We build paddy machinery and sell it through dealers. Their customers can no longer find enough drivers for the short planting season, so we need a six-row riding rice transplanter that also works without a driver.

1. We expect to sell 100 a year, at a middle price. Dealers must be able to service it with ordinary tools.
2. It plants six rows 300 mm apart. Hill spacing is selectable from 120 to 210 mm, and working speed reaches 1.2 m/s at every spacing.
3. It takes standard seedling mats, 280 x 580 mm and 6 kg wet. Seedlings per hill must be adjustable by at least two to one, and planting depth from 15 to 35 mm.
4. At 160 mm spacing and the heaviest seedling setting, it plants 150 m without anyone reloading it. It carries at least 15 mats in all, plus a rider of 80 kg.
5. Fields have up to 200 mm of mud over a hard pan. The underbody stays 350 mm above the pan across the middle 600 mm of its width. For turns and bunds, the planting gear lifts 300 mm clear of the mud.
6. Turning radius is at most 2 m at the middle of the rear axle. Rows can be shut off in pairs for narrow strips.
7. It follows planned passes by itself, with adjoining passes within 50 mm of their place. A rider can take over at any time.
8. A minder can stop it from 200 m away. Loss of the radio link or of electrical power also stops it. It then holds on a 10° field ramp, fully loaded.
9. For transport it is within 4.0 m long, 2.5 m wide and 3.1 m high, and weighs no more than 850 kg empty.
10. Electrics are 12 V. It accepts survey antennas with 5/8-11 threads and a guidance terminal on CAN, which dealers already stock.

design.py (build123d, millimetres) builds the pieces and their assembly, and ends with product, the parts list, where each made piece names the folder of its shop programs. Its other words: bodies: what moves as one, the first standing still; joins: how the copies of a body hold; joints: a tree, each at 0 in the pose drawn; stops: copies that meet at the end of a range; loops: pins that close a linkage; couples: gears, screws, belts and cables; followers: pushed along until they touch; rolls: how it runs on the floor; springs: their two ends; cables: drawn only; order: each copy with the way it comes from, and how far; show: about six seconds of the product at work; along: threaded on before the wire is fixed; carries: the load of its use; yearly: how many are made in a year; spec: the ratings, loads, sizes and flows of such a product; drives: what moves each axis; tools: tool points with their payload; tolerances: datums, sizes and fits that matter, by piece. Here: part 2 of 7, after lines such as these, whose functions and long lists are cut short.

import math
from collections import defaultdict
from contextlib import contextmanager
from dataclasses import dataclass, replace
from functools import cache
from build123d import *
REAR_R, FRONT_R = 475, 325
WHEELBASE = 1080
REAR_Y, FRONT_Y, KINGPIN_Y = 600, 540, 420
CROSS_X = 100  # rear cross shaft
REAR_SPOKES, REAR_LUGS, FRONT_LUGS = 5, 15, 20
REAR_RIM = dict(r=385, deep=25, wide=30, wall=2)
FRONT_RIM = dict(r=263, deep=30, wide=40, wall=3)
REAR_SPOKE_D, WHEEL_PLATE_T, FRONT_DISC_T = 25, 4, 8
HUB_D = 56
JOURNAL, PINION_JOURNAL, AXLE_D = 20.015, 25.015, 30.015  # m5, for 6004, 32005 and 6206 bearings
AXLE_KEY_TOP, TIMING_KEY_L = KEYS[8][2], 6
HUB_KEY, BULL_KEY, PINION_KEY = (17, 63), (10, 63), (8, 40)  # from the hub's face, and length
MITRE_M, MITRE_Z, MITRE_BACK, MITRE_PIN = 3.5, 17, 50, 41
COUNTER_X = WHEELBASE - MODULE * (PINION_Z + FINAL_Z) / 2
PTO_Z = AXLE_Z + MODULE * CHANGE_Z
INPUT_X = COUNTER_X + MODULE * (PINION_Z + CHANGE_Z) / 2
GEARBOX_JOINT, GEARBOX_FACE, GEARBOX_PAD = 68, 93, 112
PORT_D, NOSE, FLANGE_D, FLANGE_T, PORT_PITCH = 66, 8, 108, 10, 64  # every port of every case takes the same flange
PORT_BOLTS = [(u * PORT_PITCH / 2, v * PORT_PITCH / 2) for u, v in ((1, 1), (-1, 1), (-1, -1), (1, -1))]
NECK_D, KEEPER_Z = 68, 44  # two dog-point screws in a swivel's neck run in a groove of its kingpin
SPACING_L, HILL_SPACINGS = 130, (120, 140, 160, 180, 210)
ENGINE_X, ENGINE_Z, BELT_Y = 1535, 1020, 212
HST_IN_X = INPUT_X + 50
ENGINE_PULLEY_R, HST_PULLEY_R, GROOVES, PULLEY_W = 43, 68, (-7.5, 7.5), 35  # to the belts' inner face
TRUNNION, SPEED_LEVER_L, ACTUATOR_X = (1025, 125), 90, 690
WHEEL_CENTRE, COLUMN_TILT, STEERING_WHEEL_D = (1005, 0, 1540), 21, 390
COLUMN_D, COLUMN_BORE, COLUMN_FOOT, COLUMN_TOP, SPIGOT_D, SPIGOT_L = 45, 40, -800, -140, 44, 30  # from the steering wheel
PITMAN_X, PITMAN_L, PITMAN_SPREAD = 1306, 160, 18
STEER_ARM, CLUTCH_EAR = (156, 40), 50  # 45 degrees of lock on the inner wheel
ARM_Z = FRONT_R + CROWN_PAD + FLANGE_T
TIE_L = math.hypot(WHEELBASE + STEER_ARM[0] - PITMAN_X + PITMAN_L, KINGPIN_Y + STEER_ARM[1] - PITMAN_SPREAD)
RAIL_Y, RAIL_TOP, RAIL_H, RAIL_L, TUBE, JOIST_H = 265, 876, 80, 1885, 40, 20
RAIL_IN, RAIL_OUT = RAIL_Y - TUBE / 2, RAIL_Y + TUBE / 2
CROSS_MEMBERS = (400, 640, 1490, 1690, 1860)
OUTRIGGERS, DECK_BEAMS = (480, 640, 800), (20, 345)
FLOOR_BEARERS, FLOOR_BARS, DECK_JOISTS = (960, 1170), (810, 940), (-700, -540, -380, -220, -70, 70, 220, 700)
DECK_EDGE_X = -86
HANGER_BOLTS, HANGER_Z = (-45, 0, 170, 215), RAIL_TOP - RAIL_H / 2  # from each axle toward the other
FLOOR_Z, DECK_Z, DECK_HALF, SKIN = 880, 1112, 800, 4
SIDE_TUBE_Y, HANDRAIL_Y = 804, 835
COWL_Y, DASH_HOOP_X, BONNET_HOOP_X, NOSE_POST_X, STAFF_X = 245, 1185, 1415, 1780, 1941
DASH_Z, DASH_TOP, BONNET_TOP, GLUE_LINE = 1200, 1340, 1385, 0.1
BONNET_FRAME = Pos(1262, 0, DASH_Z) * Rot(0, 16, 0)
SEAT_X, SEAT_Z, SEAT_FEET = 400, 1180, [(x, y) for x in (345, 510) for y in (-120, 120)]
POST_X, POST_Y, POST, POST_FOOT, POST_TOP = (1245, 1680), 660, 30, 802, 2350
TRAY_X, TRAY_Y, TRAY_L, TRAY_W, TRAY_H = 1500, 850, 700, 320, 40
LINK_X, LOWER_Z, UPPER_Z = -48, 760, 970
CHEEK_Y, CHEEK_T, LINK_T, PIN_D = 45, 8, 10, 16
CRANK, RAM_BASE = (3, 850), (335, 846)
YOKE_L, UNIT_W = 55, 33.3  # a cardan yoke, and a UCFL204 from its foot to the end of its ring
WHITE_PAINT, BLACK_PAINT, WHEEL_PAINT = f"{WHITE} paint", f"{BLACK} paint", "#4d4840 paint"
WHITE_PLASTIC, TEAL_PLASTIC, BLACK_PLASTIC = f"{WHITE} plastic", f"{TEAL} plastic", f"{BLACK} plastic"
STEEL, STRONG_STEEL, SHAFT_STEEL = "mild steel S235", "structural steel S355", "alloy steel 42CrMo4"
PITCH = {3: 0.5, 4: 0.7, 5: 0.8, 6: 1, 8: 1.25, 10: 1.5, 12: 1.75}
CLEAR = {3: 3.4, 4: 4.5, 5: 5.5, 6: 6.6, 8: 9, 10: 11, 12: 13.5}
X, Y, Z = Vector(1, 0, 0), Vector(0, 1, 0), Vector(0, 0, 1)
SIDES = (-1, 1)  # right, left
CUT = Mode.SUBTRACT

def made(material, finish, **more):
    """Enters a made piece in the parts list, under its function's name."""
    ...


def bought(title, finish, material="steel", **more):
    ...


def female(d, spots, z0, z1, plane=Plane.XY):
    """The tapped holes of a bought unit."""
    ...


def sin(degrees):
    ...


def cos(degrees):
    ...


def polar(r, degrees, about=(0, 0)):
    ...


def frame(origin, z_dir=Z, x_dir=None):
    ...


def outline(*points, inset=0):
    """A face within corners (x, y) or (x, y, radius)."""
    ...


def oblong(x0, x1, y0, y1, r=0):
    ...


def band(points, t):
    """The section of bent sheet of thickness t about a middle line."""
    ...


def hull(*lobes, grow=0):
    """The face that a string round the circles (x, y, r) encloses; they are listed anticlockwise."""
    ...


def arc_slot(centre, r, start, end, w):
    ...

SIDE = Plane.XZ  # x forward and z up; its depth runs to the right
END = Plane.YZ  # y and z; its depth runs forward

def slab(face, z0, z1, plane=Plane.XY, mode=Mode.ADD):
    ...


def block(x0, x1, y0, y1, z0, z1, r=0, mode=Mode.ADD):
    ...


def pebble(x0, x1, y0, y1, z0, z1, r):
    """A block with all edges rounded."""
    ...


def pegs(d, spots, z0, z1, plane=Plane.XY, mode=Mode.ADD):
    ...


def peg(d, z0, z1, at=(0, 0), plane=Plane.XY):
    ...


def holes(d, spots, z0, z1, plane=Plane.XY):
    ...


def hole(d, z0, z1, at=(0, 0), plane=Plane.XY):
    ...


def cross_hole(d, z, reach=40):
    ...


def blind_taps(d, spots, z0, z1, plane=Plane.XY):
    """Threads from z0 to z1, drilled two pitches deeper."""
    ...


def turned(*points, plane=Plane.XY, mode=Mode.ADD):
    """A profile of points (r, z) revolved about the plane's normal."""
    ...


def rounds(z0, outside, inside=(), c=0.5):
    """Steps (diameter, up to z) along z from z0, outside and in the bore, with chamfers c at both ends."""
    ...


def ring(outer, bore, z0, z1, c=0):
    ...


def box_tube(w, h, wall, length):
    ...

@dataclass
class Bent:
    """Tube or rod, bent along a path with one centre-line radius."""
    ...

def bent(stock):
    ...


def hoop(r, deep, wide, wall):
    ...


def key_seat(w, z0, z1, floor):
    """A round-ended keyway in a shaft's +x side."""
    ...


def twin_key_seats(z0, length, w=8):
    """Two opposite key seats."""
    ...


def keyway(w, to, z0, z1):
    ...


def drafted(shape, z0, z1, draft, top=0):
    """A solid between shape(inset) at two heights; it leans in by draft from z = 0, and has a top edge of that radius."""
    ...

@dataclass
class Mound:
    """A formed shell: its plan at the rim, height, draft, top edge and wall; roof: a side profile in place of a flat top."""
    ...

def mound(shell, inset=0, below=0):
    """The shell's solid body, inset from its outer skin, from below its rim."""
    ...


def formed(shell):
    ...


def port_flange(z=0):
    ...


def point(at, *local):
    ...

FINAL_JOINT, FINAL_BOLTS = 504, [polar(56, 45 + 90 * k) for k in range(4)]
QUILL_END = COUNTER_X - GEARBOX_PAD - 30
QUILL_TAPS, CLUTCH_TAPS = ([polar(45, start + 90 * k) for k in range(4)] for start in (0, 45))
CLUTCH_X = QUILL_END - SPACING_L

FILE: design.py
@made(SHAFT_STEEL, "steel")
def make_clutch_shaft():
    with BuildPart() as p:
        rounds(22, [(JOURNAL, COUNTER_X - QUILL_END + 34)])
        key_seat(6, COUNTER_X - QUILL_END + 1, COUNTER_X - QUILL_END + 29, 6.5)
        cross_hole(6, MITRE_PIN)
    return p.part


@made(SHAFT_STEEL, "steel")
def make_take_off_shaft():
    with BuildPart() as p:
        rounds(0, [(JOURNAL, CLUTCH_X - 32 - LINK_X - 26)])
        cross_hole(6, 16)
        cross_hole(6, CLUTCH_X - 56 - LINK_X - 26)
    return p.part


FRONT_SEAT, REAR_SEAT, HUB_L = KINGPIN_Y + 66, FINAL_JOINT + 62, 84  # where each wheel's hub bears, and its length
REAR_STUB, BULL_Y = 44, FINAL_JOINT - 34


@made(SHAFT_STEEL, "steel")
def make_front_axle_shaft():
    with BuildPart() as p:
        end = FRONT_SEAT + HUB_L - 1
        rounds(KINGPIN_Y - 47, [(JOURNAL, KINGPIN_Y - 35), (27, KINGPIN_Y - 33), (AXLE_D, end)])
        cross_hole(10, KINGPIN_Y + 40)
        twin_key_seats(FRONT_SEAT + HUB_KEY[0], HUB_KEY[1])
        blind_taps(12, [(0, 0)], end, end - 24)
    return p.part


@made(SHAFT_STEEL, "steel")
def make_rear_axle_shaft():
    with BuildPart() as p:
        end = REAR_SEAT + HUB_L + REAR_STUB - 1
        rounds(FINAL_JOINT - 52, [(AXLE_D, FINAL_JOINT - 36), (38, BULL_Y + 8), (AXLE_D, end)])
        twin_key_seats(BULL_Y + BULL_KEY[0], BULL_KEY[1])
        twin_key_seats(REAR_SEAT + HUB_KEY[0], HUB_KEY[1])
        blind_taps(12, [(0, 0)], end, end - 24)
    return p.part


@bought("flexible disc coupling 60 x 72, 20 mm bores", "blackened steel")
def make_shaft_coupling():
    with BuildPart() as p:
        rounds(-46, [(27, -40), (34, -10), (70, 10), (34, 36)], [(20, 36)])
        cross_hole(6, -22)
        cross_hole(6, 22)
    return p.part


@bought("spring-applied multi-disc brake 12 V 25 W, 100 N m, with hand release", BLACK_PAINT, grams=2600)
def make_brake_body():
    with BuildPart() as p:
        rounds(-12, [(120, 36)], [(56, 0), (30, 14), (77, 26), (35, 36)])
        pegs(16, QUILL_TAPS, FLANGE_T - 30, -11)
        holes(CLEAR[8], QUILL_TAPS, -30, 36)
    return p.part


@bought("spring-applied multi-disc brake 12 V 25 W, 100 N m, with hand release", "steel", grams=600)
def make_brake_disc():
    with BuildPart() as p:
        rounds(0, [(27, 14.2), (76, 25.8), (34, 52)], [(20, 52)], c=0)
        cross_hole(6, 44)
    return p.part


SPACING_GEARBOX = "in-line five-speed gearbox, ratios 1.07 to 0.61, 60 N m, shifted by cable"
PLANTING_CLUTCH = "wrap-spring clutch and brake with one stop a turn, solenoid 12 V 30 W, slip hub 50 N m"


@bought(SPACING_GEARBOX, BLACK_PAINT, "aluminium", grams=3400, threads=female(8, CLUTCH_TAPS, SPACING_L - 20, SPACING_L - 42))
def make_spacing_case():
    """Sets the hill spacing, 120 to 210 mm."""
    with BuildPart() as p:
        face = SPACING_L - 20
        slab(hull((0, 0, 54), (44, 0, 38)), -12, face)
        peg(56, face, SPACING_L)
        pegs(16, QUILL_TAPS, FLANGE_T - 30, -11)
        peg(24, -72, -40, (0, 50), SIDE)  # the shift cable's socket
        for d, z0, z1 in ((56, -12, 0), (32.1, 0, 45), (44.1, 44.9, 60.1), (20.1, 60, SPACING_L)):
            hole(d, z0, z1)
        holes(CLEAR[8], QUILL_TAPS, -30, face)
        holes(14, QUILL_TAPS, face - 10, face)
        holes(8, CLUTCH_TAPS, face, face - 22)
    return p.part


@bought(SPACING_GEARBOX, "steel")
def make_spacing_input():
    with BuildPart() as p:
        rounds(0, [(27, 2), (32, 40)], [(20, 40)])
        keyway(6, 12.8, 0, 40)
    return p.part


@bought(SPACING_GEARBOX, "steel")
def make_spacing_output():
    with BuildPart() as p:
        rounds(40.5, [(32, 45), (44, 60), (20, SPACING_L + 30)])
        key_seat(6, SPACING_L + 1, SPACING_L + 29, 6.5)
    return p.part


@bought(PLANTING_CLUTCH, BLACK_PAINT, grams=750)
def make_clutch_coil():
    """Without current its pawl catches the stop collar, so the claws always park clear of mat and mud."""
    with BuildPart() as p:
        rounds(-12, [(FLANGE_D, -8), (72, 12)], [(56, 0), (40, 12)])
        block(-14, 14, -66, -38, -10, 30, 3)  # solenoid and pawl
        pegs(16, CLUTCH_TAPS, FLANGE_T - 30, -11)
        holes(CLEAR[8], CLUTCH_TAPS, -30, -8)
    return p.part


@bought(PLANTING_CLUTCH, "steel", grams=550)
def make_clutch_rotor():
    with BuildPart() as p:
        rounds(0, [(27, 12.3), (72, 31)], [(20, 31)])
        keyway(6, 12.8, 0, 31)
    return p.part


@bought(PLANTING_CLUTCH, "steel", grams=500)
def make_clutch_hub():
    """Slips when the planting unit jams, and falls back in at the same angle."""
    with BuildPart() as p:
        rounds(31.1, [(72, 44), (34, 66)], [(20, 66)])
        cross_hole(6, 56)
    return p.part


PLUG_THREAD = [{"male": True, "d": 12, "pitch": PITCH[12], "from": (0, 0, 0), "to": (0, 0, -12)}]


@bought("magnetic drain plug M12 with bonded seal", "zinc steel", threads=PLUG_THREAD)
def make_drain_plug():
    with BuildPart() as p:
        rounds(-12, [(12, 0), (19, 3)])
        slab(outline(*[polar(7.5, 60 * k) for k in range(6)]), 3, 9)
    return p.part


@bought("filler plug M12 with breather and bonded seal", "brass", "brass", threads=PLUG_THREAD)
def make_filler_plug():
    with BuildPart() as p:
        rounds(-12, [(12, 0), (19, 3), (12, 10), (18, 16)])
        slab(outline(*[polar(8, 60 * k) for k in range(6)]), 3, 9)
    return p.part


@bought("control cable adjuster M12 with boot", "zinc steel", threads=PLUG_THREAD)
def make_cable_adjuster():
    with BuildPart() as p:
        rounds(-12, [(12, 0), (19, 3), (12, 26)])
        slab(outline(*[polar(8, 60 * k) for k in range(6)]), 3, 9)
    return p.part


@bought("flange bearing unit UCFL204", BLACK_PAINT, "cast iron", grams=420)
def make_flange_unit_housing():
    with BuildPart() as p:
        slab(hull((45, 0, 11), (0, 30, 0.1), (-45, 0, 11), (0, -30, 0.1)), 0, 11)
        peg(60, 0, 25.5)
        hole(30.1, 0, 25.5)
        hole(38.1, 9, 17)
        holes(CLEAR[10], [(-45, 0), (45, 0)], 0, 11)
    return p.part


@bought("flange bearing unit UCFL204", "steel")
def make_flange_unit_ring():
    with BuildPart() as p:
        rounds(UNIT_W - 31, [(30, 9.05), (38, 16.95), (30, UNIT_W)], [(20, UNIT_W)], c=0)
    return p.part


# ---------------------------------------------------------------- wheels


@made(STRONG_STEEL, WHEEL_PAINT)
def make_wheel_hub():
    with BuildPart() as p:
        rounds(0, [(39, 1), (40, 14), (HUB_D, HUB_L)], [(30.05, HUB_L)])
        block(-AXLE_KEY_TOP, AXLE_KEY_TOP, -4, 4, 0, HUB_L, mode=CUT)
    return p.part


@made(STEEL, WHEEL_PAINT)
def make_axle_sleeve():
    """Takes the place of a second wheel's hub on the long rear axle."""
    with BuildPart() as p:
        ring(42, 30.2, 0, REAR_STUB, 0.5)
    return p.part


@made(STEEL, "zinc steel")
def make_axle_washer():
    with BuildPart() as p:
        ring(46, CLEAR[12], 0, 5)
    return p.part


@made(STEEL, WHEEL_PAINT)
def make_rear_rim():
    with BuildPart() as p:
        hoop(**REAR_RIM)
    return p.part


@made(STRONG_STEEL, WHEEL_PAINT)
def make_rear_spoke():
    with BuildPart() as p:
        ring(REAR_SPOKE_D, 20, HUB_D / 2, REAR_RIM["r"] - REAR_RIM["deep"] / 2 - 0.25)
    return p.part


@made(STEEL, WHEEL_PAINT)
def make_rear_wheel_plate():
    """One on each side of the spokes: the pair takes the wheel's side load to the hub as a box."""
    with BuildPart() as p:
        step, corners = 360 / REAR_SPOKES, []
        for k in range(REAR_SPOKES):
            corners += [(*polar(235, k * step - 3.5), 4), (*polar(235, k * step + 3.5), 4), (*polar(118, (k + 0.5) * step), 150)]
        slab(outline(*corners), 0, WHEEL_PLATE_T)
        hole(HUB_D + 0.4, 0, WHEEL_PLATE_T)
    return p.part


@made("rubber NR", "#3b3833 rubber")
def make_rear_tyre():
    """Moulded on its rim, with lugs and paddles in turn."""
    with BuildPart() as p:
        seat = REAR_RIM["r"] + REAR_RIM["deep"] / 2
        turned((seat - 20, -25, 3), (seat + 22, -25, 8), (seat + 22, 25, 8), (seat - 20, 25, 3))
        paddle = outline((seat - 14, -22, 4), (REAR_R - 18, 6, 4), (REAR_R - 22, 22, 4), (seat - 18, -2, 4))
        lug = outline((seat + 12, -16), (REAR_R, -10, 3), (REAR_R, 10, 3), (seat + 12, 16))
        with PolarLocations(0, REAR_LUGS, -90):
            add(Solid.extrude(Pos(0, 0, -22) * lug, 44 * Z))
        with PolarLocations(0, REAR_LUGS, -90 + 180 / REAR_LUGS):
            add(Solid.extrude(Pos(0, 0, -62) * paddle, 124 * Z))
        turned((300, -15), (seat, -15, 4), (seat, 15, 4), (300, 15), mode=CUT)
    return p.part


@made(STEEL, WHEEL_PAINT)
def make_front_rim():
    with BuildPart() as p:
        hoop(**FRONT_RIM)
    return p.part


@made(STRONG_STEEL, WHEEL_PAINT)
def make_front_wheel_disc():
    with BuildPart() as p:
        peg(2 * FRONT_RIM["r"] - FRONT_RIM["deep"] - 0.2, 0, FRONT_DISC_T)
        hole(HUB_D + 0.4, 0, FRONT_DISC_T)
        for k in range(4):
            slab(arc_slot((0, 0), 140, 90 * k + 27, 90 * k + 63, 84), 0, FRONT_DISC_T, mode=CUT)
    return p.part


@made(STEEL, WHEEL_PAINT)
def make_front_hub_plate():
    with BuildPart() as p:
        ring(170, HUB_D + 0.4, 0, 6)
    return p.part


@made("rubber NR", "#3b3833 rubber")
def make_front_tyre():
    with BuildPart() as p:
        seat = FRONT_RIM["r"] + FRONT_RIM["deep"] / 2
        turned((seat - 25, -36, 4), (seat + 22, -39, 16), (seat + 22, 39, 16), (seat - 25, 36, 4))
        lug = outline((seat + 4, -16), (FRONT_R, -10, 3), (FRONT_R, 10, 3), (seat + 4, 16))
        for s in SIDES:
            with PolarLocations(0, FRONT_LUGS, -90 + (s + 1) * 90 / FRONT_LUGS):
                add(Solid.extrude(lug, s * 40 * Z))
        turned((200, -20), (seat, -20, 2 * FRONT_RIM["wall"]), (seat, 20, 2 * FRONT_RIM["wall"]), (200, 20), mode=CUT)
    return p.part


# ---------------------------------------------------------------- engine, hydrostatic drive and steering

ENGINE_FEET = [(x, y) for x in (-100, 100) for y in (-90, 110)]
ENGINE_BASE = RAIL_TOP + 6 - ENGINE_Z


@bought("air-cooled V-twin petrol motor 624 cc, 14 kW, with starter and 12 V 25 A generator", "#26272a paint", "aluminium", grams=39000, threads=female(10, ENGINE_FEET, ENGINE_BASE, ENGINE_BASE + 20))
def make_engine_block():
    with BuildPart() as p:
        block(-125, 125, -115, 135, ENGINE_BASE, ENGINE_BASE + 24, 12)
        pebble(-112, 112, -140, 160, ENGINE_BASE + 10, 95, 30)
        for s in SIDES:
            barrel = Plane((0, 20 * s, 0), x_dir=Y, z_dir=(s * sin(38), 0, cos(38)))
            slab(oblong(-48, 48, -45, 45, 16), 60, 215, barrel)
            for k in range(7):
                slab(oblong(-62, 62, -56, 56, 16), 112 + 11 * k, 116 + 11 * k, barrel)
        pebble(-60, 50, -110, 110, 150, 262, 24)  # air cleaner
        peg(50, 90, 155)
        turned((0, 130), (128, 130), (128, 196, 22), (84, 206), (78, 226, 8), (0, 226), plane=SIDE)  # fan cover
        for k in range(12):
            slab(hull((*polar(34, 30 * k), 3), (*polar(64, 30 * k), 6)), 220, 227, SIDE, CUT)
        peg(24, 220, 230, plane=SIDE)
        peg(70, -150, -20, (138, -60), SIDE)  # starter
        peg(60, -178, -150, plane=SIDE)
        hole(25.1, -180, 100, plane=SIDE)
        hole(60.1, -60.1, 60.1, plane=SIDE)
        holes(10, ENGINE_FEET, ENGINE_BASE, ENGINE_BASE + 20)
    return p.part


@bought("air-cooled V-twin petrol motor 624 cc, 14 kW, with starter and 12 V 25 A generator", "steel", grams=3200)
def make_crankshaft():
    with BuildPart() as p:
        rounds(-99, [(25, -60), (60, 60), (25, BELT_Y + 18)], c=0)
        key_seat(8, BELT_Y - 14, BELT_Y + 14, 8.5)
    return p.part


def pulley(r, bore):
    grooves = [(r + u, z + v) for z in GROOVES for u, v in ((10, -6.5), (0, -4), (0, 4), (10, 6.5))]
    turned((bore / 2, -PULLEY_W / 2), (r + 10, -PULLEY_W / 2), *grooves, (r + 10, PULLEY_W / 2), (bore / 2, PULLEY_W / 2))


@bought("V-belt pulley 2 x SPA 100 with taper bush 1610-25", "blackened steel", "cast iron")
def make_engine_pulley():
    with BuildPart() as p:
        pulley(ENGINE_PULLEY_R, 25)
        keyway(8, 15.8, -PULLEY_W / 2, PULLEY_W / 2)
    return p.part


@bought("V-belt pulley 2 x SPA 150 with taper bush 2012-20", "blackened steel", "cast iron", grams=2600)
def make_hst_pulley():
    with BuildPart() as p:
        pulley(HST_PULLEY_R, 20)
        keyway(6, 12.8, -PULLEY_W / 2, PULLEY_W / 2)
    return p.part


@bought("V-belt XPA 1400", "black rubber", "rubber")
def make_drive_belt():
    with BuildPart() as p:
        lobes = (ENGINE_X, ENGINE_Z, ENGINE_PULLEY_R), (HST_IN_X, PTO_Z, HST_PULLEY_R)
        slab(hull(*lobes, grow=10), -3.9, 3.9, SIDE)  # drawn as wide as its inner face
        slab(hull(*lobes, grow=0.02), -6, 6, SIDE, CUT)
    return p.part


HST = "hydrostatic pump and motor unit 16 cc, 210 bar, with gear pump and spring-open bypass valve 12 V 1.3 A"
HST_DEEP = 85
HST_TRUNNION = (TRUNNION[0] - INPUT_X, TRUNNION[1] - GEARBOX_FACE)


@bought(HST, "#3a3c40 paint", "aluminium", grams=6900)
def make_hst_case():
    """The bypass valve shares the brake's circuit: whenever the brake closes, the oil is short-circuited and the wheels get no torque."""
    with BuildPart() as p:
        slab(oblong(-68, 95, -62, 68, 18), -HST_DEEP, 0, SIDE)
        peg(PORT_D - 0.04, 0, NOSE, plane=SIDE)
        peg(44, -HST_DEEP - 12, 0, (HST_IN_X - INPUT_X, 0), SIDE)
        peg(34, -120, -60, (47, -25), END)  # bypass valve
        holes(CLEAR[8], PORT_BOLTS, -HST_DEEP, 0, SIDE)
        for u, z0, z1 in ((0, -60, NOSE), (HST_IN_X - INPUT_X, -HST_DEEP - 12, -19)):
            hole(20.1, z0, z1, (u, 0), SIDE)
            hole(34.1, -50.1, -29.9, (u, 0), SIDE)
        hole(16.1, 30, 68, HST_TRUNNION)
        hole(24.1, 49.9, 60.1, HST_TRUNNION)
    return p.part


@bought(HST, "steel")
def make_hst_output_shaft():
    with BuildPart() as p:
        rounds(-42, [(20, 30), (34, 50), (20, 59)], c=0)
        cross_hole(6, -16)
    return p.part


@bought(HST, "steel")
def make_hst_input_shaft():
    with BuildPart() as p:
        rounds(20, [(20, 30), (34, 50), (20, BELT_Y + PULLEY_W / 2 - GEARBOX_FACE)], c=0)
        key_seat(6, BELT_Y - GEARBOX_FACE - 14, BELT_Y - GEARBOX_FACE + 14, 6.5)
    return p.part


@bought(HST, "steel", threads=female(6, [(0, 0)], 86, 70))
def make_hst_trunnion():
    with BuildPart() as p:
        rounds(31, [(16, 50), (24, 60), (16, 80)], c=0)
        block(-6, 6, -6, 6, 80, 86, 2)
        hole(6, 70, 86)
    return p.part


@made(STEEL, "zinc steel")
def make_speed_lever():
    with BuildPart() as p:
        slab(hull((0, 0, 16), (0, SPEED_LEVER_L, 11)), 0, 6)
        block(-6.1, 6.1, -6.1, 6.1, 0, 6, 2, CUT)
        hole(8, 0, 6, (0, SPEED_LEVER_L))
    return p.part


@made(STEEL, "zinc steel")
def make_lever_washer():
    with BuildPart() as p:
        ring(24, CLEAR[6], 0, 2)
    return p.part


ACTUATOR_L = TRUNNION[0] - ACTUATOR_X


@bought("linear actuator 12 V 5 A, 100 mm stroke, 200 N, with potentiometer", "aluminium", "aluminium", grams=900)
def make_actuator_body():
    with BuildPart() as p:
        peg(20, -8, 8)
        block(5, 22, -8, 8, -8, 8)
        slab(hull((0, 0, 19), (-42, 0, 19)), 20, 50, END)
        peg(36, 50, 240, plane=END)
        peg(36, 50, 125, (-42, 0), END)
        hole(16.1, 52, 240, plane=END)
        hole(10.1, -8, 8)
    return p.part


@bought("linear actuator 12 V 5 A, 100 mm stroke, 200 N, with potentiometer", "chrome", "aluminium")
def make_actuator_rod():
    with BuildPart() as p:
        peg(16, 110, ACTUATOR_L - 14, plane=END)
        peg(12, ACTUATOR_L - 15, ACTUATOR_L - 6, plane=END)
        peg(20, -8, 8, (ACTUATOR_L, 0))
        hole(10.1, -8, 8, (ACTUATOR_L, 0))
    return p.part


@bought("shoulder screw ISO 7379 10x16-M8", "blackened steel", threads=[{"male": True, "d": 8, "pitch": PITCH[8], "from": (0, 0, 0), "to": (0, 0, -13)}])
def make_shoulder_screw():
    with BuildPart() as p:
        rounds(-13, [(8, 0), (10, 16.3), (16, 23)])
    return p.part


@made(STEEL, BLACK_PAINT)
def make_actuator_lug():
    with BuildPart() as p:
        slab(outline((0, -18), (42, -12, 8), (42, 12, 8), (0, 18)), 0, 6)
        hole(8, 0, 6, (ACTUATOR_X - CROSS_MEMBERS[1] - TUBE / 2, 0))
    return p.part


COLUMN = frame(WHEEL_CENTRE, (-sin(COLUMN_TILT), 0, cos(COLUMN_TILT)), (cos(COLUMN_TILT), 0, sin(COLUMN_TILT)))
COLUMN_SCREW = Plane(COLUMN * Pos(0, 0, COLUMN_FOOT + SPIGOT_L / 2) * Rot(0, 90, 0))
STEER_FOOT_X, STEER_FOOT = CROSS_MEMBERS[2] - TUBE / 2 - 8, [(y, z) for y in (-42, 42) for z in (590, 660)]
STEER_POST_L = 250


@bought("hydraulic power steering gearbox 10.5:1 with absolute angle sensor", BLACK_PAINT, "cast iron", grams=9500, threads=female(10, STEER_FOOT, STEER_FOOT_X, STEER_FOOT_X - 22, END) + female(8, [(0, 0)], 30, SPIGOT_D / 2, COLUMN_SCREW))
def make_steering_gearbox_case():
    with BuildPart() as p:
        peg(150, 585, 650, (PITMAN_X, 0))
        peg(54, ARM_Z + 36, 585, (PITMAN_X, 0))
        block(PITMAN_X, STEER_FOOT_X, -60, 60, 570, 680, 8)
        peg(90, -930, -800, plane=Plane(COLUMN))
        peg(60, -800, -770, plane=Plane(COLUMN))
        hole(8, 0, 30, plane=COLUMN_SCREW)
        hole(SPIGOT_D, COLUMN_FOOT, COLUMN_FOOT + SPIGOT_L, plane=Plane(COLUMN))
        hole(20.1, -968, -800, plane=Plane(COLUMN))
        hole(40.1, -880.1, -859.9, plane=Plane(COLUMN))
        hole(30.1, 400, 610, (PITMAN_X, 0))
        hole(130.2, 609.9, 632.1, (PITMAN_X, 0))
        holes(10, STEER_FOOT, STEER_FOOT_X, STEER_FOOT_X - 22, END)
    return p.part


@bought("hydraulic power steering gearbox 10.5:1 with absolute angle sensor", "steel")
def make_steering_gearbox_input():
    with BuildPart() as p:
        rounds(-967, [(20, -880), (40, -860), (20, -799), (30, -735)], c=0)
        hole(20, -765, -735)
        cross_hole(6, -750)
    return p.part


@bought("hydraulic power steering gearbox 10.5:1 with absolute angle sensor", "steel")
def make_steering_gearbox_output():
    with BuildPart() as p:
        rounds(ARM_Z, [(30, 610), (130, 632)], c=0)
        cross_hole(10, ARM_Z + 23)
    return p.part


@made(STEEL, BLACK_PAINT)
def make_steering_bracket():
    with BuildPart() as p:
        slab(oblong(-65, 65, ARM_Z - 8, RAIL_TOP - 10, 8), 0, 8)
        slab(oblong(-35, 35, ARM_Z + 25, 555, 15), 0, 8, mode=CUT)
        holes(7, [(s * CLUTCH_EAR, ARM_Z + 14) for s in SIDES], 0, 8)  # stops for the sheaths of the side clutches' cables
        holes(CLEAR[10], STEER_FOOT, 0, 8)
    return p.part


@made(STEEL, BLACK_PAINT)
def make_steering_post():
    """Backs the steering bracket from the cross member down, and takes the twist of the pitman arm."""
    with BuildPart() as p:
        box_tube(TUBE, TUBE, 4, STEER_POST_L)  # open below, so that it drains
    return p.part


@made(STEEL, BLACK_PAINT)
def make_pitman_arm():
    with BuildPart() as p:
        slab(hull((0, 0, 34), (-PITMAN_L, PITMAN_SPREAD, 14), (-PITMAN_L, -PITMAN_SPREAD, 14)), 0, 10)
        slab(hull((0, -CLUTCH_EAR, 12), (0, CLUTCH_EAR, 12)), 0, 10)
        holes(8.5, [(0, s * CLUTCH_EAR) for s in SIDES], 0, 10)  # for the side clutches' cables
        hole(30.4, 0, 10)
        holes(8, [(-PITMAN_L, s * PITMAN_SPREAD) for s in SIDES], 0, 10)
    return p.part


@made(STEEL, BLACK_PAINT)
def make_pitman_hub():
    with BuildPart() as p:
        ring(50, 30.03, 0, 24, 0.5)
        cross_hole(10, 13)
    return p.part


@made(STEEL, BLACK_PAINT)
def make_steering_arm():
    with BuildPart() as p:
        slab(hull((0, 0, 56), (*STEER_ARM, 16)), 0, 10)
        hole(NECK_D + 1, 0, 10)
        port_flange()
        hole(8, 0, 10, STEER_ARM)
    return p.part


@bought("rod end 10 mm with spacer rings and welding shank 12", "zinc steel")
def make_rod_end():
    with BuildPart() as p:
        peg(28, -6, 6)
        peg(18, -8, 8)
        peg(11.8, 10.5, 60, plane=END)
        hole(10.1, -8, 8)
    return p.part


@made(STEEL, BLACK_PAINT)
def make_tie_rod():
    with BuildPart() as p:
        ring(16, 12, 32, TIE_L - 32)
    return p.part


@made(SHAFT_STEEL, "steel")
def make_steering_shaft():
    with BuildPart() as p:
        rounds(-764, [(20, -4)])
        for z in (-750, -44, -20):
            cross_hole(6, z)
    return p.part


@made(STEEL, WHITE_PAINT)
def make_column_tube():
    with BuildPart() as p:
        ring(COLUMN_D, COLUMN_BORE, COLUMN_FOOT + SPIGOT_L, COLUMN_TOP)
        ring(SPIGOT_D - 0.04, COLUMN_BORE, COLUMN_FOOT, COLUMN_FOOT + SPIGOT_L)  # held in the steering gearbox by a set screw
    return p.part


@bought("hollow-shaft brushless steering motor 12 V, 10 N m, with encoder, CAN driver and column clamp", BLACK_PAINT, "aluminium", grams=2400)
def make_steering_motor_stator():
    with BuildPart() as p:
        turned((20.05, -115), (92, -115), (92, -54, 10), (20.05, -54))
        hole(140.1, -105.1, -65.9)
    return p.part


@bought("hollow-shaft brushless steering motor 12 V, 10 N m, with encoder, CAN driver and column clamp", "#5c1a22 paint", "aluminium", grams=1300)
def make_steering_motor_base():
    with BuildPart() as p:
        turned((22.5, -178), (32, -178), (32, -160), (84, -160, 16), (93, -128), (93, -115), (14, -115), (14, -140), (22.5, -140))
    return p.part


@bought("hollow-shaft brushless steering motor 12 V, 10 N m, with encoder, CAN driver and column clamp", "steel", grams=1700)
def make_steering_motor_rotor():
    with BuildPart() as p:
        rounds(-114, [(40, -105), (140, -66), (40, -53), (34, -35)], [(20, -35)], c=0)
        cross_hole(6, -44)
    return p.part


@bought("steering wheel 390 mm with spinner knob", BLACK_PLASTIC, "PP", grams=1500)
def make_steering_wheel():
    with BuildPart() as p:
        r = STEERING_WHEEL_D / 2 - 14
        turned((r - 14, -14, 13), (r + 14, -14, 13), (r + 14, 14, 13), (r - 14, 14, 13))
        rounds(-32, [(34, -10), (84, 10)], c=2)
        for k in range(3):
            slab(hull((0, 0, 22), (*polar(r - 4, 60 + 120 * k), 9)), -7, 5)
        turned((0, 4), (9, 4), (9, 26), (21, 38, 8), (21, 62, 14), (0, 62), plane=Plane((*polar(r, 84), 0)))
        hole(20, -32, -3)
        cross_hole(6, -20)
    return p.part


# ---------------------------------------------------------------- frame

HANGER_X = [x + way * u for x, way in ((CROSS_X, 1), (WHEELBASE, -1)) for u in HANGER_BOLTS]
OUTRIGGER_L, FLOOR_SCREW_Y, DECK_SCREW_Y = SIDE_TUBE_Y - 20 - RAIL_OUT, 720, 700
BEARER_SCREW_Y, NOSE_SCREW_Y, HATCH_Y, HATCH_W = 560, 200, 490, 370
HATCH_SCREWS = [(x, HATCH_Y + s * 150) for x in DECK_BEAMS for s in SIDES]
KICK_SCREW_Y, BEAM_Z = (450, 720), DECK_Z - SKIN - TUBE / 2
SIDE_TUBE = Bent(28, 2, 56, [(-70, 0, 1036), (345, 0, 1036), (400, 0, 783), (880, 0, 783)])
SOCKETS = ((36.5, 1007.5), (332, 961.5))  # where the handrail's rear and front legs are bolted
BATTERY_L, BATTERY_W, BATTERY_H, BATTERY_POST = 238, 129, 203, (30, 90)  # JIS B24
BATTERY = (OUTRIGGERS[0] + BATTERY_W / 2 + 2, -420, 580)
PEDAL, PEDAL_RANGE = (1050, -340), 19
FILTER, FILTER_BOLTS = (1420, -RAIL_OUT - 60, 560), [(0, 160), (0, 195)]

CONSOLE_SCREWS, NOSE_SCREWS, COVER_SCREW_Y = (930, 1150), (915, 1000), 135
VALVE_BOLTS = [(100, 920), (170, 920)]
PTO_PLATE_X, UNIT_PLATE_T = LINK_X + YOKE_L + UNIT_W + 1, 12
GUARD_T, GUARD_SCREWS = 1.5, (930, 1070)


@made(STEEL, BLACK_PAINT)
def make_frame_rail():
    with BuildPart() as p:
        box_tube(RAIL_H, TUBE, 3, RAIL_L)
        holes(16.25, [(0, x) for x in HANGER_X], -TUBE, TUBE, SIDE)
    return p.part


@made(STEEL, BLACK_PAINT)
def make_rail_sleeve():
    """Takes an axle hanger's bolt through the rail."""
    with BuildPart() as p:
        ring(16, CLEAR[10], 0, TUBE)
    return p.part


@made(STEEL, BLACK_PAINT)
def make_cross_member():
    with BuildPart() as p:
        box_tube(60, TUBE, 2.5, 2 * RAIL_IN)
    return p.part


@made(STEEL, BLACK_PAINT)
def make_nose_member():
    with BuildPart() as p:
        box_tube(60, TUBE, 2, 2 * RAIL_IN)
        holes(5, [(0, RAIL_IN + s * NOSE_SCREW_Y) for s in SIDES], 27, 31, END)
    return p.part


@made(STEEL, BLACK_PAINT)
def make_tower_strut():
    with BuildPart() as p:
        box_tube(60, TUBE, 2.5, RAIL_IN - CHEEK_Y - CHEEK_T)
    return p.part


@made(STEEL, BLACK_PAINT)
def make_outrigger():
    with BuildPart() as p:
        box_tube(TUBE, TUBE, 2, OUTRIGGER_L)
        hole(5, 17, 21, (0, FLOOR_SCREW_Y - RAIL_OUT), END)
    return p.part


def bearer(length):
    box_tube(TUBE, TUBE, 2, length)
    hole(5, 17, 21, (0, BEARER_SCREW_Y - RAIL_OUT), END)


@made(STEEL, BLACK_PAINT)
def make_floor_bearer():
    with BuildPart() as p:
        bearer(310)
    return p.part


@made(STEEL, BLACK_PAINT)
def make_long_floor_bearer():
    """Reaches the footboard's edge ahead of the step."""
    with BuildPart() as p:
        bearer(430)
    return p.part


@made(STEEL, BLACK_PAINT)
def make_floor_bar():
    with BuildPart() as p:
        box_tube(JOIST_H, TUBE, 2, 2 * RAIL_IN)
    return p.part


@made(STEEL, BLACK_PAINT)
def make_deck_joist():
    with BuildPart() as p:
        box_tube(JOIST_H, TUBE, 2, DECK_BEAMS[1] - DECK_BEAMS[0] - TUBE)
    return p.part


@made(STEEL, BLACK_PAINT)
def make_deck_edge_bar():
    """Under the deck's rear edge, where one stands to load mats."""
    with BuildPart() as p:
        box_tube(JOIST_H, TUBE, 2, 2 * DECK_JOISTS[-1] + 2 * TUBE)
    return p.part


@made(STEEL, BLACK_PAINT)
def make_deck_stub():
    with BuildPart() as p:
        box_tube(JOIST_H, TUBE, 2, DECK_BEAMS[0] - DECK_EDGE_X - TUBE)
    return p.part


@made(STEEL, BLACK_PAINT)
def make_rack_outrigger():
    with BuildPart() as p:
        box_tube(TUBE, TUBE, 2.5, 470)
    return p.part


@made(STEEL, BLACK_PAINT)
def make_deck_post():
    with BuildPart() as p:
        box_tube(TUBE, TUBE, 2, BEAM_Z - TUBE / 2 - RAIL_TOP)
    return p.part


@made(STEEL, BLACK_PAINT)
def make_rear_deck_beam():
    with BuildPart() as p:
        half = SIDE_TUBE_Y - 20
        box_tube(TUBE, TUBE, 2, 2 * half)
        holes(5, [(0, half + y) for y in (-DECK_SCREW_Y, DECK_SCREW_Y, *(y for _, y in HATCH_SCREWS[:2]))], 17, 21, END)
    return p.part


@made(STEEL, BLACK_PAINT)
def make_seat_beam():
    with BuildPart() as p:
        half = SIDE_TUBE_Y - 20
        box_tube(TUBE, TUBE, 2, 2 * half)
        holes(5, [(0, half + s * y) for s in SIDES for y in (DECK_SCREW_Y, SEAT_FEET[1][1])] + [(0, half + y) for _, y in HATCH_SCREWS[:2]], 17, 21, END)
        holes(5, [(0, half + s * y) for s in SIDES for y in KICK_SCREW_Y], -21, -17, SIDE)
    return p.part


@made(STEEL, BLACK_PAINT)
def make_seat_arm():
    with BuildPart() as p:
        box_tube(TUBE, TUBE, 2, 180)
        hole(5, 17, 21, (0, SEAT_FEET[2][0] - DECK_BEAMS[1] - TUBE / 2), END)
    return p.part


@made(STEEL, BLACK_PAINT)
def make_end_lug():
    with BuildPart() as p:
        block(-24, 20, -90, 10, 0, 6, 4)
    return p.part


@made(STRONG_STEEL, BLACK_PAINT)
def make_side_tube():
    with BuildPart() as p:
        bent(SIDE_TUBE)
    return p.part


@made(STEEL, BLACK_PAINT)
def make_handrail_boss():
    with BuildPart() as p:
        rounds(0, [(29, SIDE_TUBE.d)])
        hole(8, 0, SIDE_TUBE.d)
    return p.part


@made(STEEL, BLACK_PAINT)
def make_tower_cheek():
    with BuildPart() as p:
        slab(outline((-82, 704, 20), (60, 704, 20), (380, RAIL_TOP - 60), (380, RAIL_TOP), (60, 1030, 30), (40, BEAM_Z - TUBE / 2), (0, BEAM_Z - TUBE / 2), (-82, 1000, 30)), 0, CHEEK_T)
        holes(PIN_D, [(LINK_X, LOWER_Z), (LINK_X, UPPER_Z), RAM_BASE], 0, CHEEK_T)
        holes(6, VALVE_BOLTS, 0, CHEEK_T)
    return p.part


@made(STEEL, BLACK_PAINT)
def make_bearing_plate():
    with BuildPart() as p:
        block(-CHEEK_Y, CHEEK_Y, -57, 57, 0, UNIT_PLATE_T)
        hole(34, 0, UNIT_PLATE_T)
        holes(10, [(0, -45), (0, 45)], 0, UNIT_PLATE_T)
    return p.part


@made(STEEL, BLACK_PAINT)
def make_engine_plate():
    with BuildPart() as p:
        block(-130, 180, -150, 160, 0, 6, 15)
        for x, y in ENGINE_FEET:
            slab(hull((x - 15, y, CLEAR[10] / 2), (x + 15, y, CLEAR[10] / 2)), 0, 6, mode=CUT)  # the engine slides to tension the belts
        block(-15, 70, -60, 80, 0, 6, 20, CUT)
    return p.part


@made(STEEL, BLACK_PAINT)
def make_battery_tray():
    with BuildPart() as p:
        x, _, z = BATTERY
        half = BATTERY_W / 2 + 2
        slab(band([(x - half, RAIL_TOP - TUBE), (x - half, z - 1.5, 5), (x + half, z - 1.5, 5), (x + half, z + 70)], 3), -BATTERY_L / 2, BATTERY_L / 2, SIDE)
    return p.part


@bought("lead-acid battery 12 V 45 Ah, JIS B24", BLACK_PLASTIC, "PP", grams=12500)
def make_battery():
    with BuildPart() as p:
        block(-BATTERY_W / 2, BATTERY_W / 2, -BATTERY_L / 2, BATTERY_L / 2, 4, BATTERY_H, 6)
        block(4 - BATTERY_W / 2, BATTERY_W / 2 - 4, -BATTERY_L / 2, BATTERY_L / 2, 0, 4, 6)
        pegs(14, [(BATTERY_POST[0], s * BATTERY_POST[1]) for s in SIDES], BATTERY_H, BATTERY_H + 24)
    return p.part


@bought("battery terminal clamp with 60 A fuse", "#b3261e plastic", "brass", grams=120)
def make_terminal_fuse():
    with BuildPart() as p:
        slab(hull((0, 0, 12), (-34, 0, 12)), 0, 16)
        hole(13.95, 0, 16)
    return p.part


@bought("rubber battery strap 25 x 3 with buckle", "black rubber", "rubber")
def make_battery_strap():
    with BuildPart() as p:
        slab(oblong(-BATTERY_L / 2 - 3, BATTERY_L / 2 + 3, -6, BATTERY_H + 3, 3), -25, 0, END)
        slab(oblong(-BATTERY_L / 2, BATTERY_L / 2, -3, BATTERY_H), -25, 0, END, CUT)
    return p.part


HOOP_BAR = (5, 30)
DASH_HOOP, BONNET_HOOP = (Bent(0, 0, 10, [(0, s * y, z) for s in SIDES for y, z in ((COWL_Y - 2.5, RAIL_TOP - 40), (COWL_Y - 2.5, knee), (shoulder, top - 5.5))[::-s]])
                          for knee, shoulder, top in ((1192, 155, DASH_TOP), (1130, 158, BONNET_TOP)))


def flat_bar(stock):
    thick, wide = HOOP_BAR
    start, *knees, end = (p[1:] for p in stock.path)
    slab(band([start, *((*p, stock.r) for p in knees), end], thick), -wide / 2, wide / 2, END)


@made(STEEL, BLACK_PAINT)
def make_dash_hoop():
    with BuildPart() as p:
        flat_bar(DASH_HOOP)
        for z in CONSOLE_SCREWS:
            hole(5, -COWL_Y, COWL_Y, (0, z), SIDE)
        holes(5, [(0, s * COVER_SCREW_Y) for s in SIDES], DASH_TOP - 9, DASH_TOP)
    return p.part


@made(STEEL, BLACK_PAINT)
def make_bonnet_hoop():
    with BuildPart() as p:
        flat_bar(BONNET_HOOP)
        holes(5, [(0, s * COVER_SCREW_Y) for s in SIDES], BONNET_TOP - 9, BONNET_TOP)
        holes(CLEAR[5], [(0, z) for z in GUARD_SCREWS], -COWL_Y, 0, SIDE)
    return p.part


@made(STEEL, BLACK_PAINT)
def make_nose_post():
    with BuildPart() as p:
        block(-15, 15, RAIL_TOP - 40, 1020, 0, HOOP_BAR[0], 3)
        holes(5, [(0, z) for z in NOSE_SCREWS], 0, HOOP_BAR[0])
    return p.part


@made(STEEL, BLACK_PAINT)
def make_belt_guard():
    """Closes the left opening over the V-belts; the engine's hot air leaves by its slots."""
    with BuildPart() as p:
        y = COWL_Y - HOOP_BAR[0] - GUARD_T / 2
        slab(band([(y, FLOOR_Z + 4), (y, 1108, 3), (y - 45, 1108)], GUARD_T), 1290, 1745, END)
        holes(6.4, [(BONNET_HOOP_X, z) for z in GUARD_SCREWS], -COWL_Y, 0, SIDE)
        for k in range(6):
            slab(hull((1640 + 16 * k, 910, 4), (1640 + 16 * k, 1080, 4)), -COWL_Y, 0, SIDE, CUT)
    return p.part


@bought("CLINCH M5", "zinc steel")
def make_clinch_nut():
    with BuildPart() as p:
        rounds(-0.9, [(6.4, 0), (8.7, 2)], [(5, 2)], c=0)
    return p.part


STEP = Bent(22, 2, 44, [(548, 0, 768.4), (558, 0, 548), (782, 0, 548), (770, 0, 768.4)])
NOSE_GUARD = Bent(22, 2, 50, [(1790, -RAIL_Y, 796), (1790, -RAIL_Y, 640), (1790, RAIL_Y, 640), (1790, RAIL_Y, 796)])


@made(STEEL, WHITE_PAINT)
def make_step():
    with BuildPart() as p:
        bent(STEP)
    return p.part


@made(STEEL, WHITE_PAINT)
def make_step_tread():
    with BuildPart() as p:
        slab(band([(-50, 20), (-50, 1.5, 4.5), (10, 1.5, 4.5), (10, 20)], 3), -70, 70, END)
        for k in range(5):
            holes(12, [(26 * k - 52, -30)], -1, 4)
    return p.part


@made(STEEL, BLACK_PAINT)
def make_nose_guard():
    with BuildPart() as p:
        bent(NOSE_GUARD)
    return p.part


MUFFLER_BOLTS = [(1560, 700), (1730, 700)]


@made(STEEL, BLACK_PAINT)
def make_muffler_plate():
    """Carries the muffler on the right, and the oil reservoir on the left."""
    with BuildPart() as p:
        slab(outline((1540, 680, 8), (1750, 680, 8), (1750, 830), (1704, 830), (1704, 752, 3), (1656, 752, 3), (1656, 830), (1540, 830)), 0, 6)
        holes(CLEAR[8], MUFFLER_BOLTS, 0, 6)
    return p.part


@bought("muffler with a heat shield on each side, for 624 cc engine", "#2b2c2e paint", grams=4700, threads=female(8, MUFFLER_BOLTS, RAIL_OUT + 6, RAIL_OUT + 22, SIDE))
def make_muffler():
    """Its tailpipe blows down and outward onto the mud, ahead of the wheel."""
    with BuildPart() as p:
        pebble(1500, 1762, -440, -352, 640, 752, 30)
        pebble(1502, 1652, -438, -354, 690, 876, 28)
        for k in range(6):
            pebble(1530, 1732 if k < 2 else 1626, -445, -430, 672 + 32 * k, 684 + 32 * k, 4)
        slab(outline((1485, 682, 8), (1760, 682, 8), (1760, 750, 8), (1655, 750), (1655, 878, 8), (1485, 878, 8)), 331, 332.5, SIDE)  # the footboard's shield, with 20 mm of air on both sides
        pegs(24, MUFFLER_BOLTS, RAIL_OUT + 6, 370, SIDE)
        holes(8, MUFFLER_BOLTS, RAIL_OUT + 6, RAIL_OUT + 22, SIDE)
        bent(Bent(34, 0, 45, [(1725, -396, 675), (1700, -396, 620), (1570, -396, 616), (1560, -450, 590)]))
    return p.part


@bought("hydraulic oil reservoir 7 l with cooler 2 kW, fan 12 V 5 A and thermostat", BLACK_PAINT, "aluminium", grams=6000, threads=female(8, MUFFLER_BOLTS, -RAIL_OUT - 6, -RAIL_OUT - 22, SIDE))
def make_oil_reservoir():
    with BuildPart() as p:
        pebble(1500, 1762, 312, 480, 580, 750, 14)  # on the side away from the exhaust
        peg(48, 740, 790, (1570, 420))  # filler and breather
        for k in range(13):
            block(1533 + 16 * k, 1537 + 16 * k, 470, 515, 595, 735)  # cooler
        peg(136, -550, -514, (1631, 665), SIDE)  # fan
        pegs(24, MUFFLER_BOLTS, -RAIL_OUT - 6, -320, SIDE)
        holes(8, MUFFLER_BOLTS, -RAIL_OUT - 6, -RAIL_OUT - 22, SIDE)
    return p.part


@bought("hydraulic return filter 25 l/min, G3/8", "#5a4a22 paint", grams=1100, threads=female(8, FILTER_BOLTS, -54, -38, SIDE))
def make_return_filter():
    with BuildPart() as p:
        turned((0, 0), (38, 0, 12), (38, 214, 12), (0, 214))
        block(-14, 14, 26, 54, 147, 207)
        holes(8, FILTER_BOLTS, -54, -38, SIDE)
    return p.part


@made(STEEL, BLACK_PAINT)
def make_filter_plate():
    with BuildPart() as p:
        block(-20, 20, 140, 275, 0, 6, 6)
        holes(CLEAR[8], FILTER_BOLTS, 0, 6)
    return p.part


# ---------------------------------------------------------------- decks and covers

FOOTBOARD = Mound([(300, -80, 40), (1960, -80, 40), (1960, 200, 90), (1905, 305, 60), (1400, 305, 90), (1300, 420, 90), (1200, 615, 60), (890, DECK_HALF, 120), (300, DECK_HALF, 40)], 80, 3, 14, SKIN)
FOOTBOARD_WINDOW = oblong(1160, 1830, -100, COWL_Y + 0.5, 12)
FOOTBOARD_NOTCH = oblong(370, 440, 786, 840, 11)  # clears the side tube
FOOTBOARD_SLOTS = [hull((x - 40, y, 6), (x + 40, y, 6)) for x in (720, 880) for y in range(440, 681, 60)]  # mud drains through them
FOOTBOARD_SCREWS = [(x, FLOOR_SCREW_Y) for x in OUTRIGGERS] + [(x, BEARER_SCREW_Y) for x in FLOOR_BEARERS] + [(CROSS_MEMBERS[-1], NOSE_SCREW_Y)]
HATCH_OPENING = oblong(DECK_BEAMS[0] + 40, DECK_BEAMS[1] - 40, HATCH_Y - HATCH_W / 2 + 12, HATCH_Y + HATCH_W / 2 - 12, 20)
FUEL_LINE = (668, 100)
FILLER_D, TANK_BOLTS = 64, [(450, 150), (580, 150)]
REAR_DECK = Mound([(-125, -DECK_HALF, 60), (480, -DECK_HALF, 60), (480, DECK_HALF, 60), (-125, DECK_HALF, 60)], 52, 3, 14, SKIN)
SEAT_BOX = Mound([(200, -365, 90), (685, -365, 110), (685, 365, 110), (200, 365, 90)], DECK_Z - FLOOR_Z, 7, 40, SKIN)
SEAT_BOX_GAP = 3  # over the footboards: the box stands on the seat beam and its arms alone
DASH = Mound([(940, -215, 120), (1290, -262, 100), (1290, 262, 100), (940, 215, 120)], DASH_TOP - DASH_Z, 4, 42, 3)
BONNET_ROOF = [(1100, BONNET_TOP, 0), (1540, BONNET_TOP, 300), (1700, 1312, 200), (1815, 1185, 400), (2050, 870, 0), (1100, 870, 0)]
BONNET = Mound([(-150, -251, 90), (700, -251, 150), (700, 251, 150), (-150, 251, 90)], 330, 7, 60, 3,
               [(*tuple(point(BONNET_FRAME.inverse(), x, 0, z))[::2], r) for x, z, r in BONNET_ROOF])
HOOD = Mound([(1318, -112, 45), (1545, -100, 60), (1545, 100, 60), (1318, 112, 45)], 110, 6, 14, 3, [(1250, -30), (1660, -30), (1440, 96, 50), (1385, 96, 50), (1250, 8)])
CONSOLE_ROWS = [(FLOOR_Z - 40, 1022, 128, 0), (980, 1028, 120, 0), (1090, 1028, 122, 5), (1150, 1012, 150, 26), (DASH_Z + 20, 958, 196, 47)]  # height, rear face, half the rear's width, its slope
CONSOLE_FRONT = [(1392, FLOOR_Z - 5), (1392, 945), (1312, 1128), (1250, DASH_Z + 5), (1500, DASH_Z + 5), (1500, FLOOR_Z - 5)]
CONSOLE_SLOTS = [hull((1218, 1118, 5), (1308, 920, 5)), hull((1248, 1126, 5), (1338, 928, 5))]
TRAY = Mound([(u * TRAY_L / 2, v * TRAY_W / 2, 30) for u, v in ((-1, -1), (1, -1), (1, 1), (-1, 1))], TRAY_H, 4, 5.5, 3)
TRAY_SLOTS = [hull((x - 35, y, 7), (x + 35, y, 7)) for x in (-190, -80, 30, 250) for y in range(-90, 91, 36)]
TRAY_SCREWS = [(x - TRAY_X, y) for x in POST_X for y in (-72, 72)]
COLUMN_OPENING = hull((1080, 0, 28), (1088, 0, 28))
CONTROLS = [frame((1026.9, -45, 945), (-1, -0.08, 0.08)), frame((1035, -70, 1045), (-1, -0.08, 0))]  # choke and hand throttle, on the console's rear
CONTROL_GRIP = 3.15
DASH_CORNER, DASH_CORNER_R = (1060, -110), 120
MODE_SWITCHES = [frame((*polar(DASH_CORNER_R - z * sin(DASH.draft) / cos(DASH.draft), 230, DASH_CORNER), DASH_Z + z), (*polar(cos(DASH.draft), 230), sin(DASH.draft))) for z in (36, 76)]
FILLER, STOP_BUTTON, KEY_SWITCH = (575, 262), (1130, -170), (1130, 170)
DRIVE_LEVER, DRIVE_LEVER_RANGE = (1055, 140), 25  # behind the steering motor
SPACING_KNOB = frame((1035, 70, 1045), (-1, 0.08, 0))


def footboard():
    """The left half; the right one is its mirror."""
    formed(FOOTBOARD)
    block(405, 2000, 0.5, 900, 0, 99, mode=Mode.INTERSECT)
    slab(FOOTBOARD_WINDOW, 60, 99, mode=CUT)
    slab(FOOTBOARD_NOTCH, -1, 99, mode=CUT)
    for slot in FOOTBOARD_SLOTS:
        slab(slot, 70, 99, mode=CUT)
    hole(12, 70, 99, FUEL_LINE)
    holes(CLEAR[6], FOOTBOARD_SCREWS + TANK_BOLTS, 70, 99)
    hole(9, 70, 99, (STAFF_X, 0))


def console_body(inset=0):
    """The left half of the console, whole and untrimmed."""
    sections = []
    for z, rear, half, overhang in CONSOLE_ROWS:
        rear += inset * (1 / cos(overhang) - 1)
        corners = [(rear - 5, -40), (1460, -40), (1460, COWL_Y + 3), (1135, COWL_Y + 3, 70), (rear + 8, half, 60)]
        sections.append((Pos(0, 0, z) * outline(*corners, inset=inset)).outer_wire())
    return Solid.make_loft(sections)


def console():
    add(console_body())
    add(console_body(3), mode=CUT)
    block(900, CONSOLE_FRONT[0][0], 0.5, 300, FLOOR_Z + 0.5, DASH_Z - 0.5, mode=Mode.INTERSECT)
    slab(outline(*CONSOLE_FRONT), -300, -200, SIDE, CUT)
    for slot in CONSOLE_SLOTS:
        slab(slot, -300, -200, SIDE, CUT)
    holes(CLEAR[5], [(DASH_HOOP_X, z) for z in CONSOLE_SCREWS], -300, -200, SIDE)


def tray_body(inset=0, below=0):
    """The tray's upper skin, or what lies inset under it: a raised rim round the floor for a 280 x 580 mat."""
    well = lambda lean: oblong(lean - inset - 325, 325 + inset - lean, lean - inset - 144, 144 + inset - lean, 16 + inset - lean)
    hollow = drafted(well, -5, TRAY_H - TRAY.wall + inset, 4, 3 + inset)
    solid = (mound(TRAY, inset, below) - Pos(0, 0, TRAY_H) * Rot(180, 0, 0) * hollow).solid()
    return solid.fillet(TRAY.edge - inset, solid.faces().sort_by(Axis.Z)[-1].inner_wires()[0].edges())


@made("ASA", WHITE_PLASTIC)
def make_left_footboard():
    with BuildPart() as p:
        footboard()
    return p.part


@made("ASA", WHITE_PLASTIC)
def make_right_footboard():
    with BuildPart() as p:
        footboard()
        holes(CLEAR[6], [(PEDAL[0] + u, -PEDAL[1]) for u in (-62, -38, 50)], 70, 99)
        mirror(about=SIDE, mode=Mode.REPLACE)
    return p.part


@made("ASA", WHITE_PLASTIC)
def make_rear_deck():
    with BuildPart() as p:
        formed(REAR_DECK)
        block(-200, DECK_BEAMS[1] + TUBE / 2 - 0.5, -900, 900, 0, 99, mode=Mode.INTERSECT)
        holes(CLEAR[6], [(x, s * DECK_SCREW_Y) for x in DECK_BEAMS for s in SIDES] + SEAT_FEET[:2] + HATCH_SCREWS, 40, 99)
        slab(HATCH_OPENING, 40, 99, mode=CUT)
    return p.part


@made("aluminium 5052-H32", WHITE_PAINT)
def make_service_hatch():
    """Over the controller and the fuses."""
    with BuildPart() as p:
        block(DECK_BEAMS[0] - 18, DECK_BEAMS[1] + 18, HATCH_Y - HATCH_W / 2, HATCH_Y + HATCH_W / 2, 0, 4, 15)
        holes(CLEAR[6], HATCH_SCREWS, 0, 4)
    return p.part


@made("ASA", WHITE_PLASTIC)
def make_seat_box():
    with BuildPart() as p:
        formed(SEAT_BOX)
        block(DECK_BEAMS[1] + TUBE / 2 + 1, 700, -400, 400, SEAT_BOX_GAP, 300, mode=Mode.INTERSECT)
        holes(CLEAR[6], SEAT_FEET[2:], 200, 300)
        hole(FILLER_D, 200, 300, FILLER)
    return p.part


@made(STEEL, WHITE_PAINT)
def make_kick_panel():
    with BuildPart() as p:
        x = DECK_BEAMS[1] + TUBE / 2 + 0.75
        slab(band([(x, DECK_Z), (x, 1052, 3), (412, FLOOR_Z + 0.75, 3), (440, FLOOR_Z + 0.75)], 1.5), -204, 204, SIDE)
        holes(CLEAR[6], [(y - sum(KICK_SCREW_Y) / 2, BEAM_Z) for y in KICK_SCREW_Y], x - 2, x + 2, END)
    return p.part


@made("ASA", TEAL_PLASTIC)
def make_left_console():
    with BuildPart() as p:
        console()
        hole(10, -9, 4, plane=Plane(SPACING_KNOB))
    return p.part


@made("ASA", TEAL_PLASTIC)
def make_right_console():
    with BuildPart() as p:
        console()
        mirror(about=SIDE, mode=Mode.REPLACE)
        for at in CONTROLS:
            hole(10, -9, 4, plane=Plane(at))
    return p.part


@made("ASA", TEAL_PLASTIC)
def make_dash():
    with BuildPart() as p:
        formed(DASH)
        slab(COLUMN_OPENING, 100, 200, mode=CUT)
        holes(22, [STOP_BUTTON, KEY_SWITCH, DRIVE_LEVER], 100, 200)
        for at in MODE_SWITCHES:
            hole(22, -9, 4, plane=Plane(Pos(0, 0, -DASH_Z) * at))
        holes(CLEAR[5], [(DASH_HOOP_X, s * COVER_SCREW_Y) for s in SIDES], 100, 200)
    return p.part


@made("ASA", WHITE_PLASTIC)
def make_bonnet():
    with BuildPart() as p:
        formed(BONNET)
        block(0, 800, -300, 300, 0, 400, mode=Mode.INTERSECT)
        holes(CLEAR[5], [(BONNET_HOOP_X, s * COVER_SCREW_Y) for s in SIDES], BONNET_TOP - 9, BONNET_TOP + 9, Plane(BONNET_FRAME.inverse()))
    return p.part


@made("ASA", TEAL_PLASTIC)
def make_hood():
    """The instruments' cowl on the bonnet."""
    with BuildPart() as p:
        formed(HOOD)
    return p.part


@made("ASA", TEAL_PLASTIC)
def make_nose_cowl():
    with BuildPart() as p:
        y = COWL_Y + 1.5
        slab(band([(1560, -y), (1930, -y, 130), (1930, y, 130), (1560, y)], 3), FLOOR_Z + 0.5, 1130)
        slab(outline((1550, 1135), (1590, 1103), (1795, 1044), (1795, 1003), (1950, 1003), (1950, 1135)), -300, 300, SIDE, CUT)
        slab(outline((1550, 870), (1560, 880), (1630, 944, 10), (1708, 944, 10), (1746, 1020, 10), (1630, 1068, 10), (1590, 1103), (1550, 1135)), -300, 300, SIDE, CUT)
        holes(CLEAR[5], [(NOSE_POST_X, z) for z in NOSE_SCREWS], -300, 300, SIDE)
    return p.part


@made("PP", TEAL_PLASTIC)
def make_tray():
    with BuildPart() as p:
        add(tray_body())
        add(tray_body(TRAY.wall, 1), mode=CUT)
        for slot in TRAY_SLOTS:
            slab(slot, -1, 5, mode=CUT)
        holes(CLEAR[5], TRAY_SCREWS, -1, 5)
    return p.part


SEAT_BOLTS = [(SEAT_X + u, v) for u in (-90, 90) for v in (-55, 55)]


@made(STEEL, BLACK_PAINT)
def make_seat_bracket():
    with BuildPart() as p:
        z0, z1 = DECK_Z + 1.5, SEAT_Z - 1.5
        slab(band([(-140, z0), (-95, z0, 5), (-95, z1, 5), (95, z1, 5), (95, z0, 5), (140, z0)], 3), 225, 535, END)
        holes(CLEAR[6], SEAT_FEET, DECK_Z, DECK_Z + 3)
        holes(CLEAR[8], SEAT_BOLTS, SEAT_Z - 3, SEAT_Z)
    return p.part


@bought("pan seat, black vinyl on foam", "#232326 plastic", "foam", grams=5200, threads=female(8, SEAT_BOLTS, SEAT_Z, SEAT_Z + 20))
def make_seat():
    with BuildPart() as p:
        profile = outline((250, SEAT_Z, 70), (618, SEAT_Z, 30), (618, 1246, 30), (335, 1246, 70), (248, 1522, 36), (168, 1522, 36), (200, 1290, 150))
        slab(profile, -225, 225, SIDE)
        slab(outline((-225, 1100), (225, 1100), (225, 1380, 200), (185, 1524, 70), (-185, 1524, 70), (-225, 1380, 200)), 100, 700, END, Mode.INTERSECT)
        slab(outline((100, -226), (619, -226, 90), (619, 226, 90), (100, 226)), 1100, 1600, mode=Mode.INTERSECT)
        hollow = (305, 1228, 70), (700, 1228), (700, 1620), (190, 1620)
        dish = Solid.extrude(SIDE.offset(-170) * outline(*hollow), -340 * Y)
        add(dish.fillet(30, [e for e in dish.edges() if abs(e.center().Y) > 169 and e.center().X < 690 and e.center().Z < 1610]), mode=CUT)
        for y in range(-120, 121, 60):
            slab(outline(*hollow, inset=-5), y - 4, y + 4, SIDE, CUT)  # pleats
        holes(8, SEAT_BOLTS, SEAT_Z, SEAT_Z + 20)
    return p.part


@bought("petrol tank 20 l with cap and tap", BLACK_PLASTIC, "HDPE", grams=2000, threads=female(6, [(x, s * y) for x, y in TANK_BOLTS for s in SIDES], FLOOR_Z, FLOOR_Z + 14))
def make_fuel_tank():
    with BuildPart() as p:
        pebble(420, 630, -270, 310, FLOOR_Z, 1060, 24)
        peg(56, 1040, DECK_Z + 24, FILLER)  # beside the seat, open to the sky
        holes(6, [(x, s * y) for x, y in TANK_BOLTS for s in SIDES], FLOOR_Z, FLOOR_Z + 14)
    return p.part


@bought("brake pedal with parking latch, return spring, NC switch 12 V 5 A and signal contact", BLACK_PAINT, threads=female(6, [(-38, 0), (50, 0)], 0, 8))
def make_pedal_base():
    with BuildPart() as p:
        block(-50, 62, -20, 20, 0, 8, 5)
        for s in SIDES:
            slab(hull((-8, 12, 10), (8, 12, 10), (0, 24, 12)), 5.1 * s, 11 * s, SIDE)
        peg(10, -11, 11, (0, 24), SIDE)
        holes(6, [(-38, 0), (50, 0)], 0, 8)
        pebble(152, 168, -8, 8, 0, 46, 4)
        block(50, 168, -8, 8, 0, 4)
        hole(6, 0, 8, (50, 0))
    return p.part


@bought("brake pedal with parking latch, return spring, NC switch 12 V 5 A and signal contact", BLACK_PAINT)
def make_pedal_lever():
    with BuildPart() as p:
        slab(hull((0, 24, 13), (150, 98, 7)), -5, 5, SIDE)
        slab(hull((0, 24, 13), (-30, 98, 6)), -5, 5, SIDE)
        slab(hull((135, 96, 6), (168, 112, 6)), -40, 40, SIDE)
        hole(10.1, -6, 6, (0, 24), SIDE)
    return p.part


# ---------------------------------------------------------------- handrails and racks

HANDRAIL = Bent(28, 2, 70, [(SOCKETS[0][0] + 20, 0, SOCKETS[0][1] - 20), (-188, 0, sum(SOCKETS[0]) + 188), (-188, 0, 1622), (SOCKETS[1][0], 0, 1622), (SOCKETS[1][0], 0, SOCKETS[1][1] - 30)])
